People at home alone want to see who is at the front door, sign for a letter or take in a small parcel without letting the caller in. We want a door security chain for ordinary inward-opening wooden doors. The buyer fits it with a drill and a screwdriver, and cuts no recess into the door or the frame.

With the door shut, the user fastens and frees the chain with bare hands and no key. Once it is on guard, a finger or a bent wire through the gap must not slip it free. Out of use, the loose end needs a resting place. The hanging chain must not mark the paint. The hall may be damp, and rust is the usual complaint about cheap chains, so we want ten years without any.

The price has to suit a DIY shelf, so factory cost counts from the start.

| Subject | Target or limit |
|---|---|
| Yearly volume | 100,000 |
| Factory cost, with screws | €4 at most |
| Room on the door | 140 × 25 mm |
| Room on the frame | 70 × 25 mm |
| Fittings stand out from the wood, chain aside | 25 mm at most |
| Mass without screws | 150 g at most |
| Clear gap on guard, door 45 mm thick and 850 mm wide | 75 to 110 mm |
| Push at the door's edge, no lasting set | 300 N |
| Pull in the chain before anything gives way | 2 kN |
| Door opened against the chain | 200 times at 100 N |
| Push from outside that must not free it | 50 N |
| Finger force to release | 15 N at most; 100 N does no harm |
| Screws | 4 mm countersunk, 90° heads of 8 mm |

## Design

## The gap sets the chain

The chain hangs from a plate on the frame. Its free end, the slider, runs in a slotted track on the door. The slider enters at the end away from the door's edge and is stopped at the other end. The door opens inward, so the taut chain runs along the door's face, bends round its edge and goes back to the frame. Chain length and the track's place on the door fix the gap together.

With eight links, the cross pin in the slider is about 183 mm from the staple on the frame when the chain is taut. I have the track fitted with its end 44 mm from the door's edge, which puts the pin at its stop 67 mm from the edge. The bend takes some 7 mm, so about 109 mm reaches from the edge to the staple. The staple's bar stands 14.9 mm off the frame, so the door's edge comes about 121 mm into the room. Less the 45 mm door, 76 mm is left. Seven links would leave under 55 mm there, less than the 75 mm asked. With the door shut, the entry hole is only some 129 mm from the staple, so the chain reaches it with slack.

From the door's edge the taut chain runs nearly square to the door, so 300 N at the edge puts about 300 N in it. I design every piece in the load path for 500 N, to leave a margin for a jerk. I take the pull as 35° outward from each plate. That is harder on the slot's lips than a pull along the track, and harder on the staple's legs than a pull straight off the frame.

## Closing the entry hole

A plain keyhole slot is the cheapest fastening, but a wire that pushes the slider back 47.5 mm finds the hole open. So a sprung catch shuts the hole from behind. A button sinks it toward the door.

The slider's foot is 10.5 mm across and meets the end of the catch 10.75 mm short of the hole's centre. The catch covers 0.9 mm of the foot's straight edge even with the slider pulled outward. The push lies in the plane of the catch and does not press the button. Pressed 2.5 mm, the catch clears the foot by 1.1 mm.

## Keeping the catch level

The catch reaches 22.5 mm from the button's axis, so a small tilt matters. A stem running only in a hole through the track's 2 mm sheet, with 0.06 mm of play, would let the nose move 0.06 / 2 × 22.5 = 0.68 mm and use up most of that clearance. I put a guide under the head that holds the button at two places 11 mm apart. The nose then moves 0.07 / 11 × 22.5 = 0.14 mm. The guide also houses the spring. A taller one would tilt less, but the button already stands 21.2 mm off the wood.

The spring is 6 mm outside, of 0.5 mm wire with three active coils, which gives about 1.1 N/mm. It is compressed 3.4 mm at rest and 5.9 mm when pressed, so it gives 3.7 to 6.5 N.

## Depth without a recess

Pressed, the riveted tail behind the catch lies 7.3 mm behind the track's face. A flat plate would need a recess in the door. A track milled from a 122 × 22 × 7.9 mm bar starts at 166 g and ends at about 56 g, which is no way to reach €4. Both plates are therefore drawn trays of stainless 304, 7.9 mm high and 22 mm wide. Their rims lie on the wood, and the track's rims also keep the catch from turning.

The frame plate is of 1.6 mm sheet, the track of 2 mm. In 1.6 mm sheet I estimate that the slot's lips would give way near 1.6 kN and let the foot out, short of the 2 kN asked. Their strength in bending grows with the square of the thickness, so 2 mm brings them to about 1.6 × (2 / 1.6)² = 2.5 kN.

A 90° countersink from 8.2 to 4.5 mm is 1.85 mm deep. That is more than the frame plate's sheet and would leave a bare 0.15 mm of the track's, so the screw seats are pressed as dimples.

## From slider to staple

The foot laps each lip of the 8 mm slot by 1.25 mm. A 7.75 mm neck lets the slider swivel, and a 13 mm collar bears on the face. Above it, a lug carries the shackle on a cross pin, so the chain can pull straight from any side.

The cross pin is 4.2 mm thick. Bending at its middle is 625 N·mm, or 86 MPa. A 3 mm pin would see 236 MPa, above the yield of annealed 304 at about 210 MPa.

Links are of 3 mm wire. At 500 N their ends bend at about 320 MPa, so the wire is hard drawn. Each weld sits in the middle of a straight side, where the stress is about 95 MPa and softened metal does no harm. The staple is of hard-drawn 3.2 mm wire, laser welded behind the frame plate so that the wire in front stays hard.

A keyhole in the frame plate parks the slider, which drops into the narrow part and hangs there.

## A sleeve that stays on

Black lay-flat polyurethane sleeving, bought on the reel and cut to 160 mm, keeps the links off the paint. Its 12 mm bore is 37.7 mm round. The bare shackle is 39 mm round and passes with a little stretch. The collar is 40.8 mm round and holds the sleeve on.

## Processes for €4

At 100,000 a year, press tools pay for themselves. Plates, catch and shackle come from sheet or strip, with round corners and holes clear of the bends. The plates' slots and holes are pierced after the draw. Button and guide are turned from bar, with steps that allow riveting. The pin is cold headed, and links and staple are bent from wire. Only the slider, a flat lug on a round spool, is investment cast; its foot and neck are then turned to size.

From track to frame plate, everything in the load path is stainless 304, passivated after welding where there is a weld. Countersunk wood screws are bought and packed with the chain, two 4 × 45 mm for the track and two 4 × 50 mm for the frame plate. The guide is nickel-plated brass C260, which rivets well and does not gall on the button.

## Order of assembly

1. Rivet the guide into the track and grease it.
2. Put in the spring and the button from the front, lay the catch on the tail from behind and rivet it.
3. Starting at the shackle, hook in, close and weld each link.
4. Hook the last link on the staple, push the staple through the frame plate and weld it behind. Passivate.
5. Ease the sleeve on over the shackle.
6. Set the shackle over the slider's lug and rivet the cross pin.
7. Wax the slot's lips, press the button and run the slider in.

## Check against the brief

- **Cost, €4:** not costed; prices for pieces, tools, assembly and screws must be summed before release. Sheet and wire parts, a single casting and bought sleeving serve it; the track's thicker sheet costs some material and press force.
- **Room:** met, 122 × 22 mm on the door and 62 × 22 mm on the frame. The longer track asked for below takes the whole 140 mm.
- **Stand-out:** met, 21.2 mm at the button.
- **Mass:** met as drawn, about 137 g: plates 80, links 26, the rest 31. A 140 mm track would add some 7 g, which makes about 144 g, so the changed chain must be weighed.
- **Gap:** to be tested. The sum gives about 76 mm with the track's end 44 mm from the door's edge, but only 1 mm of that is to spare and the bend's 7 mm is an estimate. Each 10 mm nearer the edge adds about 10 mm, so a fitting sheet, still to be drawn up, must give that distance.
- **300 N on the door:** to be tested. The shackle's bow may yield locally from a little under 600 N in the chain if it is pulled aslant, and the slot's edge somewhat later, so the margin over 500 N is small.
- **2 kN in the chain:** to be tested. By the sum above, the slot's lips hold about 2.5 kN. That sum doesn't cover the screws' hold in the wood, the slider's foot, 1.6 mm thick, or the shackle's bow, which may be the next to give way; all three have to be worked out as well.
- **200 openings at 100 N:** to be tested. Links and joints are welded or riveted for it.
- **50 N from outside:** missed for a hand, otherwise to be tested. A tool or a slim hand that pressed the button while drawing the slider back could still free it, as the slider meets the catch with the door 76 − 36.75 = 39 mm ajar. Before release the track must grow to 140 mm, all 18 mm of it travel, which leaves 21 mm there, too little for a hand; bent wires must be tried at that gap. The model doesn't yet have this longer track: how the slack chain follows the slider over the longer travel, clear of the staple's legs, has to be worked out first.
- **Release force:** 6.5 N pressed squarely; an estimated 11 N dry and aslant, to be tested. At 100 N the head rests on the guide at 5.5 MPa, where even soft brass bears some 75, so that part is met.
- **Screws, no recess:** met. The 90° seats are 8.2 mm wide for 8 mm heads, and the pressed tail stays 7.9 − 7.3 = 0.6 mm off the wood.
- **Ten years without rust:** to be tested. The screws' material isn't settled yet; it must be stainless too.
- **Paint:** the sleeve covers 160 mm of the chain; its rubbing has yet to be tried on a painted door.

Three trade-offs remain. The trade's own test allows only 76 mm on guard, so I gave up room for a thicker parcel; that is barely over the brief's 75. Hand drilling won't hold a window of 1 mm. Setting the track 10 mm nearer the edge would secure the brief's gap but break that test's limit, so the client must say whether the test applies; that is still open. Then a trial door must confirm the distance. A fingertip on the very top of the lug can bind the slider if the lips run dry, hence the wax; how long it lasts is still to be found by trial. One frame screw lies under the sleeve, which must be pushed aside to reach it.

design.py (build123d, millimetres) builds the pieces and their assembly, and ends with product, the parts list, where each made piece names the folder of its shop programs. Its other words: bodies: what moves as one, the first standing still; joins: how the copies of a body hold; joints: a tree, each at 0 in the pose drawn; after: joints that move first; holds_by: the pair that keeps a setting, or hand, or load; stops: copies that meet at the end of a range; loops: pins that close a linkage; springs: their two ends; order: each copy with the way it comes from, and how far; show: about six seconds of the product at work; stands: false if it is held, hung or bolted down; mounted: what a wall, door or bench holds; set: formed after fitting; slings: cloth or cord fast to two bodies; in_place: wound, tied or threaded where it sits; carries: the load of its use; yearly: how many are made in a year; spec: the ratings, loads, sizes and flows of such a product; turn: leaves its place by turning; aside: pushed off its place meanwhile.

FILE: design.py
"""Door security chain with a push-button catch. The door's face is y = 0; both plates stand out toward -y.

 On a door the track lies level, the slot's closed end toward the frame plate."""
import math

from build123d import *


# Both plates: drawn trays, open toward the door
SHEET, TRACK_SHEET = 1.6, 2  # the track's is thicker, for the sake of the slot's lips
PLATE_W, PLATE_H = 22, 7.9
CORNER_R, EDGE_R = 5.5, 3
SCREW_D, SINK_D = 4.5, 8.2  # for 4 mm countersunk wood screws with 90 degree heads
SCREW_END = 9
DIMPLE_H = 1.8
ENTRY_D, SLOT_W = 11, 8

# Track, measured down from its top end
TRACK_L, TRACK_TOP = 122, 179.5
BUTTON_AT, ENTRY_AT, TRAVEL = 34.5, 51.5, 47.5
TRACK_SCREWS = (SCREW_END, TRACK_L - SCREW_END)

# Frame plate, measured down from its top end
FRAME_L = 62
KEYHOLE_AT, PARK_DROP, STAPLE_AT = 10, 9, 42.5
FRAME_SCREWS = (FRAME_L / 2, FRAME_L - SCREW_END)

# Button, guide, spring and catch
HEAD_D, HEAD_RIM, HEAD_DOME = 13, 0.8, 1.5
HEAD_Z = 11  # of the head's underside over the track's face
STROKE = 2.5
GUIDE_D, GUIDE_H = 8, HEAD_Z - STROKE
GUIDE_FLOOR, BARREL_BORE, STEM_BORE = 0.8, 6.4, 4.5
BARREL_D, BARREL_L, STEM_D = BARREL_BORE - 0.08, 4, STEM_BORE - 0.06
SPIGOT_D, GUIDE_HOLE, FLARE_D, FLARE_H = 6.2, 6.3, 7.5, 0.5  # the guide's riveted end
SPRING_D, SPRING_WIRE, SPRING_COILS, SPRING_FREE = 6, 0.5, 3, 9.6
CATCH_W, CATCH_TAIL, CATCH_R = 17.2, 12, 2

# Riveted ends of the button and the cross pin
RIVET_D, RIVET_HOLE, RIVET_LEAD = 3, 3.1, 0.3
SET_D, SET_H = 4.5, 0.7

# Slider and shackle
FOOT_D, FOOT_H, NECK_D, NECK_H = ENTRY_D - 0.5, 1.6, SLOT_W - 0.25, TRACK_SHEET + 0.3
COLLAR_D, COLLAR_H, COLLAR_GAP = 13, 1.5, 0.15
LUG_R, LUG_T, LUG_TAPER = 5.5, 5, 10
LUG_EDGE_R, LUG_ROOT_R, RIM_R = 1.5, 0.5, 0.2
PIN_D, PIN_HOLE, LUG_HOLE = 4.2, 4.3, 4.4
SHACKLE_T, EYE_R, JAW_W, SHACKLE_L = 2, 5, 5.5, 10
WAIST_W = 4  # of the bow, which fills the first link and is hardened by its bending
PIN_HEAD_D, PIN_HEAD_H, PIN_HEAD_R = 7, 1.3, 0.7

# Chain and staple
WIRE_D = 3  # links and staple are of hard-drawn wire
CHAIN_H = 7  # of the chain's middle over the plates' faces
LINK_L, LINK_W, LINK_PLAY = 27.5, 11, 0.6
STAPLE_D, STAPLE_SPAN, STAPLE_R = 3.2, 10, 3.5
STAPLE_HOLE = STAPLE_D + 0.1
STAPLE_DEEP = 3  # of its legs below the plate's face
LINK_OFFSET = 2  # the last link lies to the right on the staple
SHACKLE_HEADING = -112
# Each link's heading on the door and its roll from lying flat, from the shackle on
LINKS = [(-73, 90), (-69, 0), (-65, 90), (-8, 0), (51, 72), (65, 146), (72, 211), (84, 287)]

# Sleeve: a straight, seamless length of limp sleeving, which lies loose on the chain and kinks where that bends
SLEEVE_BORE, SLEEVE_WALL, SLEEVE_L = 12, 0.5, 160  # narrower than the slider's collar, which keeps it on
# How it hangs, section by section: distance along the chain, direction across it, reach to the outer and to the inner edge
# Its ends also have their flanks' fullness and their ridge's lean; they spread only as far as the upright links allow
SLEEVE = [
    (3, 22, 9.5, 6, 0.4), (14, 22, 9.5, 5.5, 0.3), (26, 20, 9, 6.5, 0.3), (37, 22, 8, 6.5), (45, 24, 7.5, 6), (54, 26, 6.5, 4), (60, 32, 6, 3.5), (64, 42, 6.5, 5.5),
    (67, 58, 6.5, 6.5), (71, 78, 6.5, 7), (77, 86, 6.5, 6), (81, 94, 7.5, 6.5), (84, 120, 7, 7.5), (87, 138, 8, 6), (92, 140, 6.5, 4), (100, 142, 6, 5),
    (106, 147, 6, 6), (111, 150, 6, 6), (118, 154, 6, 6), (127, 158, 6, 7.5), (137, 160, 6.5, 7.5), (147, 158, 7.5, 6.5), (162, 152, 10.5, 4.5, 0.5, -1.5),
]

BUTTON_Z, SLIDER_Z = TRACK_TOP - BUTTON_AT, TRACK_TOP - ENTRY_AT - TRAVEL
SPRING_FITTED = HEAD_Z - BARREL_L - GUIDE_FLOOR
CATCH_Z = -TRACK_SHEET - FLARE_H  # its face rests against the guide's riveted rim
CHAIN_Y = -PLATE_H - CHAIN_H
SLOT_L = TRAVEL - (SLOT_W - NECK_D) / 2  # the neck lies against the slot's end
SLIDE_END = TRAVEL + (ENTRY_D - NECK_D) / 2  # the neck meets the far rim of the entry hole
PITCH = LINK_L - 2 * WIRE_D
EYE_START = math.degrees(math.atan2(WAIST_W / 2, SHACKLE_L) + math.acos(EYE_R / math.hypot(WAIST_W / 2, SHACKLE_L)))  # where the cheek's flank meets its eye


def ahead(length, heading):
    """A step along the door, at an angle from +x."""
    return Vector(length, 0, 0).rotate(Axis.Y, -heading)


# Odd links turn about their own end wires, even links about those of their neighbours
PIN = Vector(0, CHAIN_Y, SLIDER_Z)
KNUCKLES = [PIN + ahead(SHACKLE_L, SHACKLE_HEADING)]
for n, (heading, _) in enumerate(LINKS, 1):
    KNUCKLES.append(KNUCKLES[-1] + ahead(PITCH + WIRE_D if n % 2 else PITCH - WIRE_D - 2 * LINK_PLAY, heading))
STAPLE = KNUCKLES[-1] - Vector(LINK_OFFSET, 0, LINK_PLAY)  # the middle of its crown
FRAME_TOP = STAPLE.Z + STAPLE_AT


def dimple_mouth(inset):
    """A dimple's radius where it leaves the tray's face, or the back of that face."""
    return SINK_D / 2 + inset * math.tan(math.pi / 8)


def tray_form(length, screws, inset=0, skirt=0):
    """A tray's outside as a solid, or its inside, one sheet further in; the rim lies on z = 0 and the top end on y = 0."""
    with BuildPart() as form:
        with BuildSketch(Plane.XY.offset(-skirt)), Locations((0, -length / 2)):
            RectangleRounded(PLATE_W - 2 * inset, length - 2 * inset, CORNER_R - inset)
        extrude(amount=skirt + PLATE_H - inset)
        fillet(form.edges().group_by(Axis.Z)[-1], EDGE_R - inset)
        mouth = dimple_mouth(inset)
        with Locations([(0, -at, PLATE_H - inset) for at in screws]):
            Cone(mouth - DIMPLE_H, mouth, DIMPLE_H, align=(Align.CENTER, Align.CENTER, Align.MAX), mode=Mode.SUBTRACT)
    return form.part


def tray(length, screws, sheet=SHEET):
    """A drawn tray with a pierced dimple for each screw."""
    with BuildPart() as part:
        add(tray_form(length, screws))
        add(tray_form(length, screws, sheet), mode=Mode.SUBTRACT)
        with Locations([(0, -at) for at in screws]):
            Hole(SCREW_D / 2)
    return part.part


def keyhole(at, length):
    """The entry hole with the slot that runs down from it."""
    with BuildSketch() as sketch:
        with Locations((0, -at)):
            Circle(ENTRY_D / 2)
        with Locations((0, -at - length / 2)):
            SlotCenterToCenter(length, SLOT_W, rotation=90)
    return sketch.sketch


def make_track():
    with BuildPart() as track:
        add(tray(TRACK_L, TRACK_SCREWS, TRACK_SHEET))
        with BuildSketch():
            add(keyhole(ENTRY_AT, SLOT_L))
            with Locations((0, -BUTTON_AT)):
                Circle(GUIDE_HOLE / 2)
        extrude(amount=PLATE_H, mode=Mode.SUBTRACT)
    return track.part


def make_frame_plate():
    with BuildPart() as plate:
        add(tray(FRAME_L, FRAME_SCREWS))
        with BuildSketch():
            add(keyhole(KEYHOLE_AT, PARK_DROP))
            with Locations((0, -STAPLE_AT)), GridLocations(STAPLE_SPAN, 0, 2, 1):
                Circle(STAPLE_HOLE / 2)
        extrude(amount=PLATE_H, mode=Mode.SUBTRACT)
    return plate.part


def riveted_end(z, is_set):
    """A rivet's end below z: its flat head, or the chamfered tail from which that is upset."""
    d, h = (SET_D, SET_H) if is_set else (RIVET_D, SET_H * (SET_D / RIVET_D) ** 2)
    end = Solid.make_cylinder(d / 2, h, Plane((0, 0, z - h)))
    return end if is_set else end.chamfer(RIVET_LEAD, None, end.edges().group_by(Axis.Z)[0])


def make_button(is_set=True):
    """z = 0 is the track's face, with the button at rest. The barrel under the head covers the spring."""
    rim, seat, back = HEAD_Z + HEAD_RIM, HEAD_Z - BARREL_L, CATCH_Z - SHEET
    with BuildPart() as button:
        with BuildSketch(Plane.XZ):
            with BuildLine():
                Polyline((0, rim + HEAD_DOME), (0, back), (RIVET_D / 2, back), (RIVET_D / 2, CATCH_Z), (STEM_D / 2, CATCH_Z), (STEM_D / 2, seat),
                         (BARREL_D / 2, seat), (BARREL_D / 2, HEAD_Z), (HEAD_D / 2, HEAD_Z), (HEAD_D / 2, rim))
                TangentArc((0, rim + HEAD_DOME), (HEAD_D / 2, rim), tangent=(1, 0))
            make_face()
        revolve(axis=Axis.Z)
        add(riveted_end(back, is_set))
    return button.part


def make_guide(is_set=True):
    """A bush riveted into the track, whose face is z = 0. It holds the button at both its ends, so that the catch sinks level."""
    d = FLARE_D if is_set else SPIGOT_D
    with BuildPart() as guide:
        with BuildSketch():
            Circle(GUIDE_D / 2)
        extrude(amount=GUIDE_H)
        with BuildSketch():
            Circle(SPIGOT_D / 2)
        extrude(amount=-TRACK_SHEET)
        with BuildSketch(Plane.XY.offset(-TRACK_SHEET)):
            Circle(d / 2)
        extrude(amount=-FLARE_H * (FLARE_D ** 2 - STEM_BORE ** 2) / (d ** 2 - STEM_BORE ** 2))
        with Locations((0, 0, GUIDE_H)):
            CounterBoreHole(STEM_BORE / 2, BARREL_BORE / 2, GUIDE_H - GUIDE_FLOOR)
    return guide.part


def make_spring():
    with BuildPart() as spring:
        with BuildSketch():
            Circle(SPRING_D / 2)
            Circle(SPRING_D / 2 - SPRING_WIRE, mode=Mode.SUBTRACT)
        extrude(amount=SPRING_FITTED)
    return spring.part


def make_catch():
    """Its round end shuts the entry hole; it runs between the track's rims, which keep it from turning. The origin is the rivet hole."""
    nose = ENTRY_AT - BUTTON_AT + ENTRY_D / 2 - CATCH_W / 2
    with BuildPart() as catch:
        with BuildSketch() as outline:
            with Locations((0, -nose)):
                Rectangle(CATCH_W, nose + CATCH_TAIL, align=(Align.CENTER, Align.MIN))
                Circle(CATCH_W / 2)
            fillet(outline.vertices().group_by(Axis.Y)[-1], CATCH_R)
            Circle(RIVET_HOLE / 2, mode=Mode.SUBTRACT)
        extrude(amount=SHEET)
    return catch.part


def make_slider():
    """z = 0 is the track's face; the cross hole runs along y. Foot and collar bear on the slot's lips out to their very edges."""
    with BuildPart() as slider:
        with BuildSketch(Plane.XZ):
            with BuildLine():
                crown = CenterArc((0, CHAIN_H), LUG_R, -LUG_TAPER, 180 + 2 * LUG_TAPER)
                root = crown @ 1 + (crown % 1) * LUG_R
                Polyline(crown @ 1, root, (-root.X, root.Y), crown @ 0)
            make_face()
        extrude(amount=LUG_T / 2, both=True)
        fillet(slider.edges().filter_by(Plane.XZ).filter_by(lambda e: e.center().Z > COLLAR_H), LUG_EDGE_R)
        with BuildSketch(Plane.XZ) as spool:
            z = COLLAR_GAP - NECK_H - FOOT_H
            for d, h in ((FOOT_D, FOOT_H), (NECK_D, NECK_H), (COLLAR_D, COLLAR_H)):
                with Locations((0, z)):
                    Rectangle(d / 2, h, align=Align.MIN)
                z += h
            corners = spool.vertices().filter_by(lambda v: v.X > NECK_D / 2).sort_by(Axis.Y)
            fillet([corners[0], corners[-1]], RIM_R)
        revolve(axis=Axis.Z)
        fillet(slider.faces().filter_by(Plane.XY).sort_by(Axis.Z)[-1].inner_wires().edges(), LUG_ROOT_R)
        with Locations(Plane.XZ * Pos(0, CHAIN_H)):
            Hole(LUG_HOLE / 2)
    return slider.part


def cheek():
    """One cheek of the shackle, from its eye at the origin to the start of the bend."""
    with BuildSketch() as sketch:
        with BuildLine():
            eye = CenterArc((0, 0), EYE_R, EYE_START, 360 - 2 * EYE_START)
            Polyline(eye @ 1, (SHACKLE_L, -WAIST_W / 2), (SHACKLE_L, WAIST_W / 2), eye @ 0)
        make_face()
    return sketch.sketch


def make_shackle():
    """The pin runs along y through the origin, its head at +y; the bow points to +x."""
    with BuildPart() as shackle:
        with BuildSketch(Plane.XZ.offset(JAW_W / 2)):
            add(cheek())
            Circle(RIVET_HOLE / 2, mode=Mode.SUBTRACT)
        extrude(amount=SHACKLE_T)
        mirror(about=Plane.XZ)
        with BuildSketch(Plane.XZ):
            Circle(PIN_HOLE / 2)
        extrude(amount=-JAW_W / 2 - SHACKLE_T, mode=Mode.SUBTRACT)
        revolve(shackle.faces().group_by(Axis.X)[-1].sort_by(Axis.Y)[0], Axis((SHACKLE_L, 0, 0), (0, 0, 1)), 180)
    return shackle.part


def make_cross_pin(is_set=True):
    """z = 0 is the middle of the jaw. The shoulder takes the riveting, so that the cheeks stay clear of the lug."""
    grip = JAW_W + 2 * SHACKLE_T
    with BuildPart() as pin:
        Cylinder(RIVET_D / 2, grip)
        with BuildSketch(Plane.XY.offset(-JAW_W / 2)):
            Circle(PIN_D / 2)
        extrude(amount=JAW_W + SHACKLE_T)
        with BuildSketch(Plane.XY.offset(grip / 2)):
            Circle(PIN_HEAD_D / 2)
        extrude(amount=PIN_HEAD_H)
        fillet(pin.edges().sort_by(Axis.Z)[-1], PIN_HEAD_R)
        add(riveted_end(-grip / 2, is_set))
    return pin.part


def wire_form(path, d=WIRE_D):
    with BuildPart() as part:
        with BuildSketch(Plane(path @ 0, z_dir=path % 0)):
            Circle(d / 2)
        sweep(path=path)
    return part.part


def make_link():
    """An oval along x, butt welded in the middle of its +y side."""
    return wire_form(SlotOverall(LINK_L - WIRE_D, LINK_W - WIRE_D).wire())


def make_staple():
    """z = 0 is the frame plate's face."""
    x = STAPLE_SPAN / 2
    return wire_form(FilletPolyline((-x, 0, -STAPLE_DEEP), (-x, 0, CHAIN_H), (x, 0, CHAIN_H), (x, 0, -STAPLE_DEEP), radius=STAPLE_R).wire(), STAPLE_D)


def sleeve_section(inset, along, across, outer, inner, full=1, lean=0):
    """Four arcs round the chain. The girth is the same everywhere: where the sleeve is pinched, it stands higher; where it spreads, its edges fold."""
    chain = Wire.make_polygon([(k.X - PIN.X, k.Z - PIN.Z) for k in KNUCKLES], close=False)
    middle, way = chain.position_at(along / chain.length), Vector(1, 0).rotate(Axis.Z, across)
    chord = math.pi * (SLEEVE_BORE + 2 * SLEEVE_WALL) / 4 / (1 + full / 9)  # a full arc is a ninth longer than its chord
    rise = Vector(0, 0, math.sqrt(chord ** 2 - ((outer + inner) / 2) ** 2) - inset) + way * lean
    left, right = -way * (outer - inset), way * (inner - inset)
    arcs = [(left, left * full + rise, rise), (rise, right * full + rise, right), (right, right * full - rise, -rise), (-rise, left * full - rise, left)]
    return Wire([Edge.make_bezier(*(middle + p for p in arc), weights=[1, math.sqrt(0.5), 1]) for arc in arcs])


def make_sleeve():
    """The origin is the cross pin's middle."""
    with BuildPart() as sleeve:
        for inset, mode in ((0, Mode.ADD), (SLEEVE_WALL, Mode.SUBTRACT)):
            add(Solid.make_loft([sleeve_section(inset, *row) for row in SLEEVE], ruled=True), clean=False, mode=mode)
    return sleeve.part


def on_door(x, y, z, heading=0):
    """A place whose z points out of the door, turned by heading."""
    return Pos(x, y, z) * Rot(90, 0, 0) * Rot(0, 0, heading)


if __name__ == "__main__":
    link = make_link()
    assembly = Compound(children=[
        on_door(0, 0, TRACK_TOP) * make_track(),  # Track-1
        on_door(0, -PLATE_H, BUTTON_Z) * make_button(),  # Button-1
        on_door(0, -PLATE_H, BUTTON_Z) * make_guide(),  # Guide-1
        on_door(0, -PLATE_H - GUIDE_FLOOR, BUTTON_Z) * make_spring(),  # Spring-1
        on_door(0, SHEET - CATCH_Z - PLATE_H, BUTTON_Z) * make_catch(),  # Catch-1
        on_door(0, -PLATE_H, SLIDER_Z, SHACKLE_HEADING) * make_slider(),  # Slider-1
        on_door(*PIN, SHACKLE_HEADING) * make_shackle(),  # Shackle-1
        on_door(*PIN, SHACKLE_HEADING) * Rot(-90, 0, 0) * make_cross_pin(),  # Cross pin-1
        *[on_door(*(a + b) / 2, heading) * Rot(roll, 0, 0) * link for a, b, (heading, roll) in zip(KNUCKLES, KNUCKLES[1:], LINKS)],  # Link
        on_door(STAPLE.X, 0, FRAME_TOP) * make_frame_plate(),  # Frame plate-1
        on_door(STAPLE.X, -PLATE_H, STAPLE.Z) * make_staple(),  # Staple-1
        on_door(*PIN) * make_sleeve(),  # Sleeve-1
    ])

STEEL, BRASS = "stainless steel 304", "brass C260"
PULL = 500  # newtons on the chain, from a person who leans on the door with about 300
SLANT = 35  # of the taut chain to the plates, with the door ajar
FRONT, BACK, UP = [0, -1, 0], [0, 1, 0], [0, 0, 1]
links = [f"Link-{n}" for n in range(1, len(LINKS) + 1)]
button_face = Vector(0, -PLATE_H, BUTTON_Z)
pin_axis = ahead(1, SHACKLE_HEADING + 90)


def hooked_on(n):
    """An open link is hooked on aslant, by its gap, swung to its heading and closed."""
    heading, roll = LINKS[n]
    before = LINKS[n - 1][0] if n else SHACKLE_HEADING
    aslant = (on_door(0, 0, 0, before) * Rot(roll, 0, 0) * Pos(-2, -3)).position.normalized()
    return {"put": [links[n]], "turn": {"at": KNUCKLES[n], "axis": FRONT, "angle": before - heading}, "from": aslant, "travel": LINK_L}


product = {
    "name": "Door security chain with push-button catch",
    "yearly": 100000,
    "pieces": {
        "Track": {"folder": "track", "material": STEEL, "finish": "brushed stainless steel"},
        "Frame plate": {"folder": "frame_plate", "material": STEEL, "finish": "brushed stainless steel"},
        "Button": {"folder": "button", "material": STEEL, "finish": "stainless steel", "set": True},
        "Guide": {"folder": "guide", "material": BRASS, "finish": "nickel", "set": True},
        "Spring": {"folder": "spring", "material": STEEL, "finish": "stainless steel"},
        "Catch": {"folder": "catch", "material": STEEL, "finish": "stainless steel"},
        "Slider": {"folder": "slider", "material": STEEL, "finish": "polished stainless steel"},
        "Shackle": {"folder": "shackle", "material": STEEL, "finish": "polished stainless steel"},
        "Cross pin": {"folder": "cross_pin", "material": STEEL, "finish": "stainless steel", "set": True},
        "Link": {"folder": "link", "material": STEEL, "finish": "polished stainless steel", "set": True},
        "Staple": {"folder": "staple", "material": STEEL, "finish": "stainless steel"},
        "Sleeve": {"bought": f"black lay-flat sleeving, soft PU, {SLEEVE_BORE} bore x {SLEEVE_WALL}, cut {SLEEVE_L} long", "material": "TPU", "finish": "#15171b plastic", "grams": 4},
    },
    "bodies": {
        # The door stands shut; in use it carries the track away from the frame plate until the chain is taut
        "plates": ["Track-1", "Frame plate-1", "Staple-1", "Guide-1", "Spring-1"],
        "button": ["Button-1", "Catch-1"],
        "slider": ["Slider-1"],
        "shackle": ["Shackle-1", "Cross pin-1"],
        # Every link turns freely in its neighbours; the chain is taken as two stiff runs
        "left run": links[:4],
        "right run": links[4:],
    },
    "joins": [
        ["Guide-1", "Track-1", "stake"],
        ["Button-1", "Catch-1", "stake"],
        ["Cross pin-1", "Shackle-1", "stake"],
        ["Staple-1", "Frame plate-1", "weld"],  # by laser, behind the plate, so that the wire stays hard
        # Each link is also butt welded to itself, and is drawn as one closed ring
        *[[a, b, "linked"] for run in (links[:4], links[4:]) for a, b in zip(run, run[1:])],
    ],
    "joints": [
        {"name": "press", "type": "slide", "on": "plates", "moves": "button", "at": button_face, "axis": BACK, "range": [0, STROKE]},
        # Only the last 13 mm need the button pressed. From the entry hole the slider also lifts out, to be parked in the keyhole
        {"name": "slider", "type": "turn-slide", "on": "plates", "moves": "slider", "at": [0, -PLATE_H, SLIDER_Z], "axis": UP, "about": FRONT,
         "range": {"slide": [0, SLIDE_END], "turn": [-180, 180]}, "after": {"press": STROKE}, "holds_by": "hand"},
        {"name": "swing", "type": "hinge", "on": "slider", "moves": "shackle", "at": PIN, "axis": pin_axis, "range": [-200, 20]},
        # Here and at the staple, wire rolls loosely on wire, with play along the chain; each is taken as a ball
        {"name": "left", "type": "ball", "on": "shackle", "moves": "left run", "at": KNUCKLES[0], "axis": FRONT, "range": {"tilt": [-40, 40], "lean": [-40, 40], "turn": [-130, 50]}},
        {"name": "right", "type": "ball", "on": "left run", "moves": "right run", "at": KNUCKLES[4], "axis": FRONT, "range": {"tilt": [-40, 40], "lean": [-40, 40], "turn": [-180, 60]}},
    ],
    "loops": [{"type": "ball", "between": ["right run", "plates"], "at": KNUCKLES[-1], "axis": FRONT}],
    # The sleeve is fast to neither run: it lies loose round the chain, folds with it and carries no load
    "slings": [["Sleeve-1", "left run", "right run"]],
    "stops": [
        {"joint": "press", "at": 0, "between": ["Catch-1", "Guide-1"]},
        {"joint": "press", "at": STROKE, "between": ["Button-1", "Guide-1"]},
        {"joint": "slider.slide", "at": 0, "between": ["Slider-1", "Track-1"]},
        {"joint": "slider.slide", "at": SLIDE_END, "between": ["Slider-1", "Track-1"]},
    ],

    "springs": [{"copy": "Spring-1", "from": ["plates", button_face - Vector(0, GUIDE_FLOOR, 0)], "to": ["button", button_face - Vector(0, HEAD_Z - BARREL_L, 0)]}],

    "order": [
        {"put": ["Track-1"]},
        {"put": ["Guide-1"], "from": FRONT, "travel": 15},  # rolled over behind the track, on a pilot that keeps its bore round; then greased
        {"put": ["Spring-1"], "from": FRONT, "travel": 15},
        {"put": ["Button-1"], "from": FRONT, "travel": 20},
        {"put": ["Catch-1"], "from": BACK, "travel": 15},
        {"group": "chain", "steps": [
            {"put": ["Shackle-1"]},
            *[hooked_on(n) for n in range(len(LINKS))],
            {"put": ["Staple-1"], "turn": {"at": STAPLE + Vector(0, STAPLE_SPAN / 2, 0), "axis": UP, "angle": -90}, "from": [-1, 0, 0], "travel": 20},
            {"put": ["Frame plate-1"], "from": BACK, "travel": 15},
            {"put": ["Sleeve-1"], "in_place": "threaded"},  # eased on over the shackle, with the chain held straight, once all welding is done
            {"put": ["Slider-1"], "from": BACK, "travel": 20},
            {"put": ["Cross pin-1"], "from": pin_axis, "travel": 20},
        ]},
        # The slot's lips are waxed. Only the slider takes this way; chain and frame plate hang from it
        {"put": ["@chain"], "path": [[0, 0, TRAVEL], [0, -25, 0]], "aside": {"Button-1": [0, STROKE, 0], "Catch-1": [0, STROKE, 0]}},
    ],
    "show": [
        {"move": {"slider.slide": TRAVEL - (ENTRY_D + FOOT_D) / 2}, "seconds": 1.5},  # the foot meets the catch
        {"move": {"press": STROKE}, "seconds": 0.8},
        {"move": {"slider.slide": TRAVEL}, "seconds": 0.8},  # in the entry hole, free to be lifted out
        {"move": {"slider.slide": TRAVEL / 2}, "seconds": 1.2},
        {"move": {"press": 0}, "seconds": 0.6},
        {"move": {"slider.slide": 0}, "seconds": 1.2},
    ],
    "carries": [{"on": [copy], "newtons": PULL, "way": FRONT} for copy in ("Slider-1", "Staple-1")],
    "spec": {"mates": [["Track-1", f"holes {TRACK_SCREWS[1] - TRACK_SCREWS[0]:g}"], ["Frame plate-1", f"holes {FRAME_SCREWS[1] - FRAME_SCREWS[0]:g}"]], "loads": [
        {"on": "Shackle-1", "newtons": PULL, "way": ahead(1, SHACKLE_HEADING), "at": KNUCKLES[0] + ahead(JAW_W / 2, SHACKLE_HEADING)},  # it swings into line with the chain
        {"on": "Cross pin-1", "newtons": PULL, "way": Vector(0, 0, -1).rotate(Axis.X, -SLANT), "at": PIN},
        {"on": "Staple-1", "newtons": PULL, "way": Vector(-1, 0, 0).rotate(Axis.Z, SLANT)},
        {"on": "Button-1", "newtons": 100, "way": BACK},
    ]},
    "stands": False,
    # Two 4 x 45 wood screws hold the track and two 4 x 50 the frame plate; they are packed with it and not drawn
    "mounted": ["Track-1", "Frame plate-1"],
}
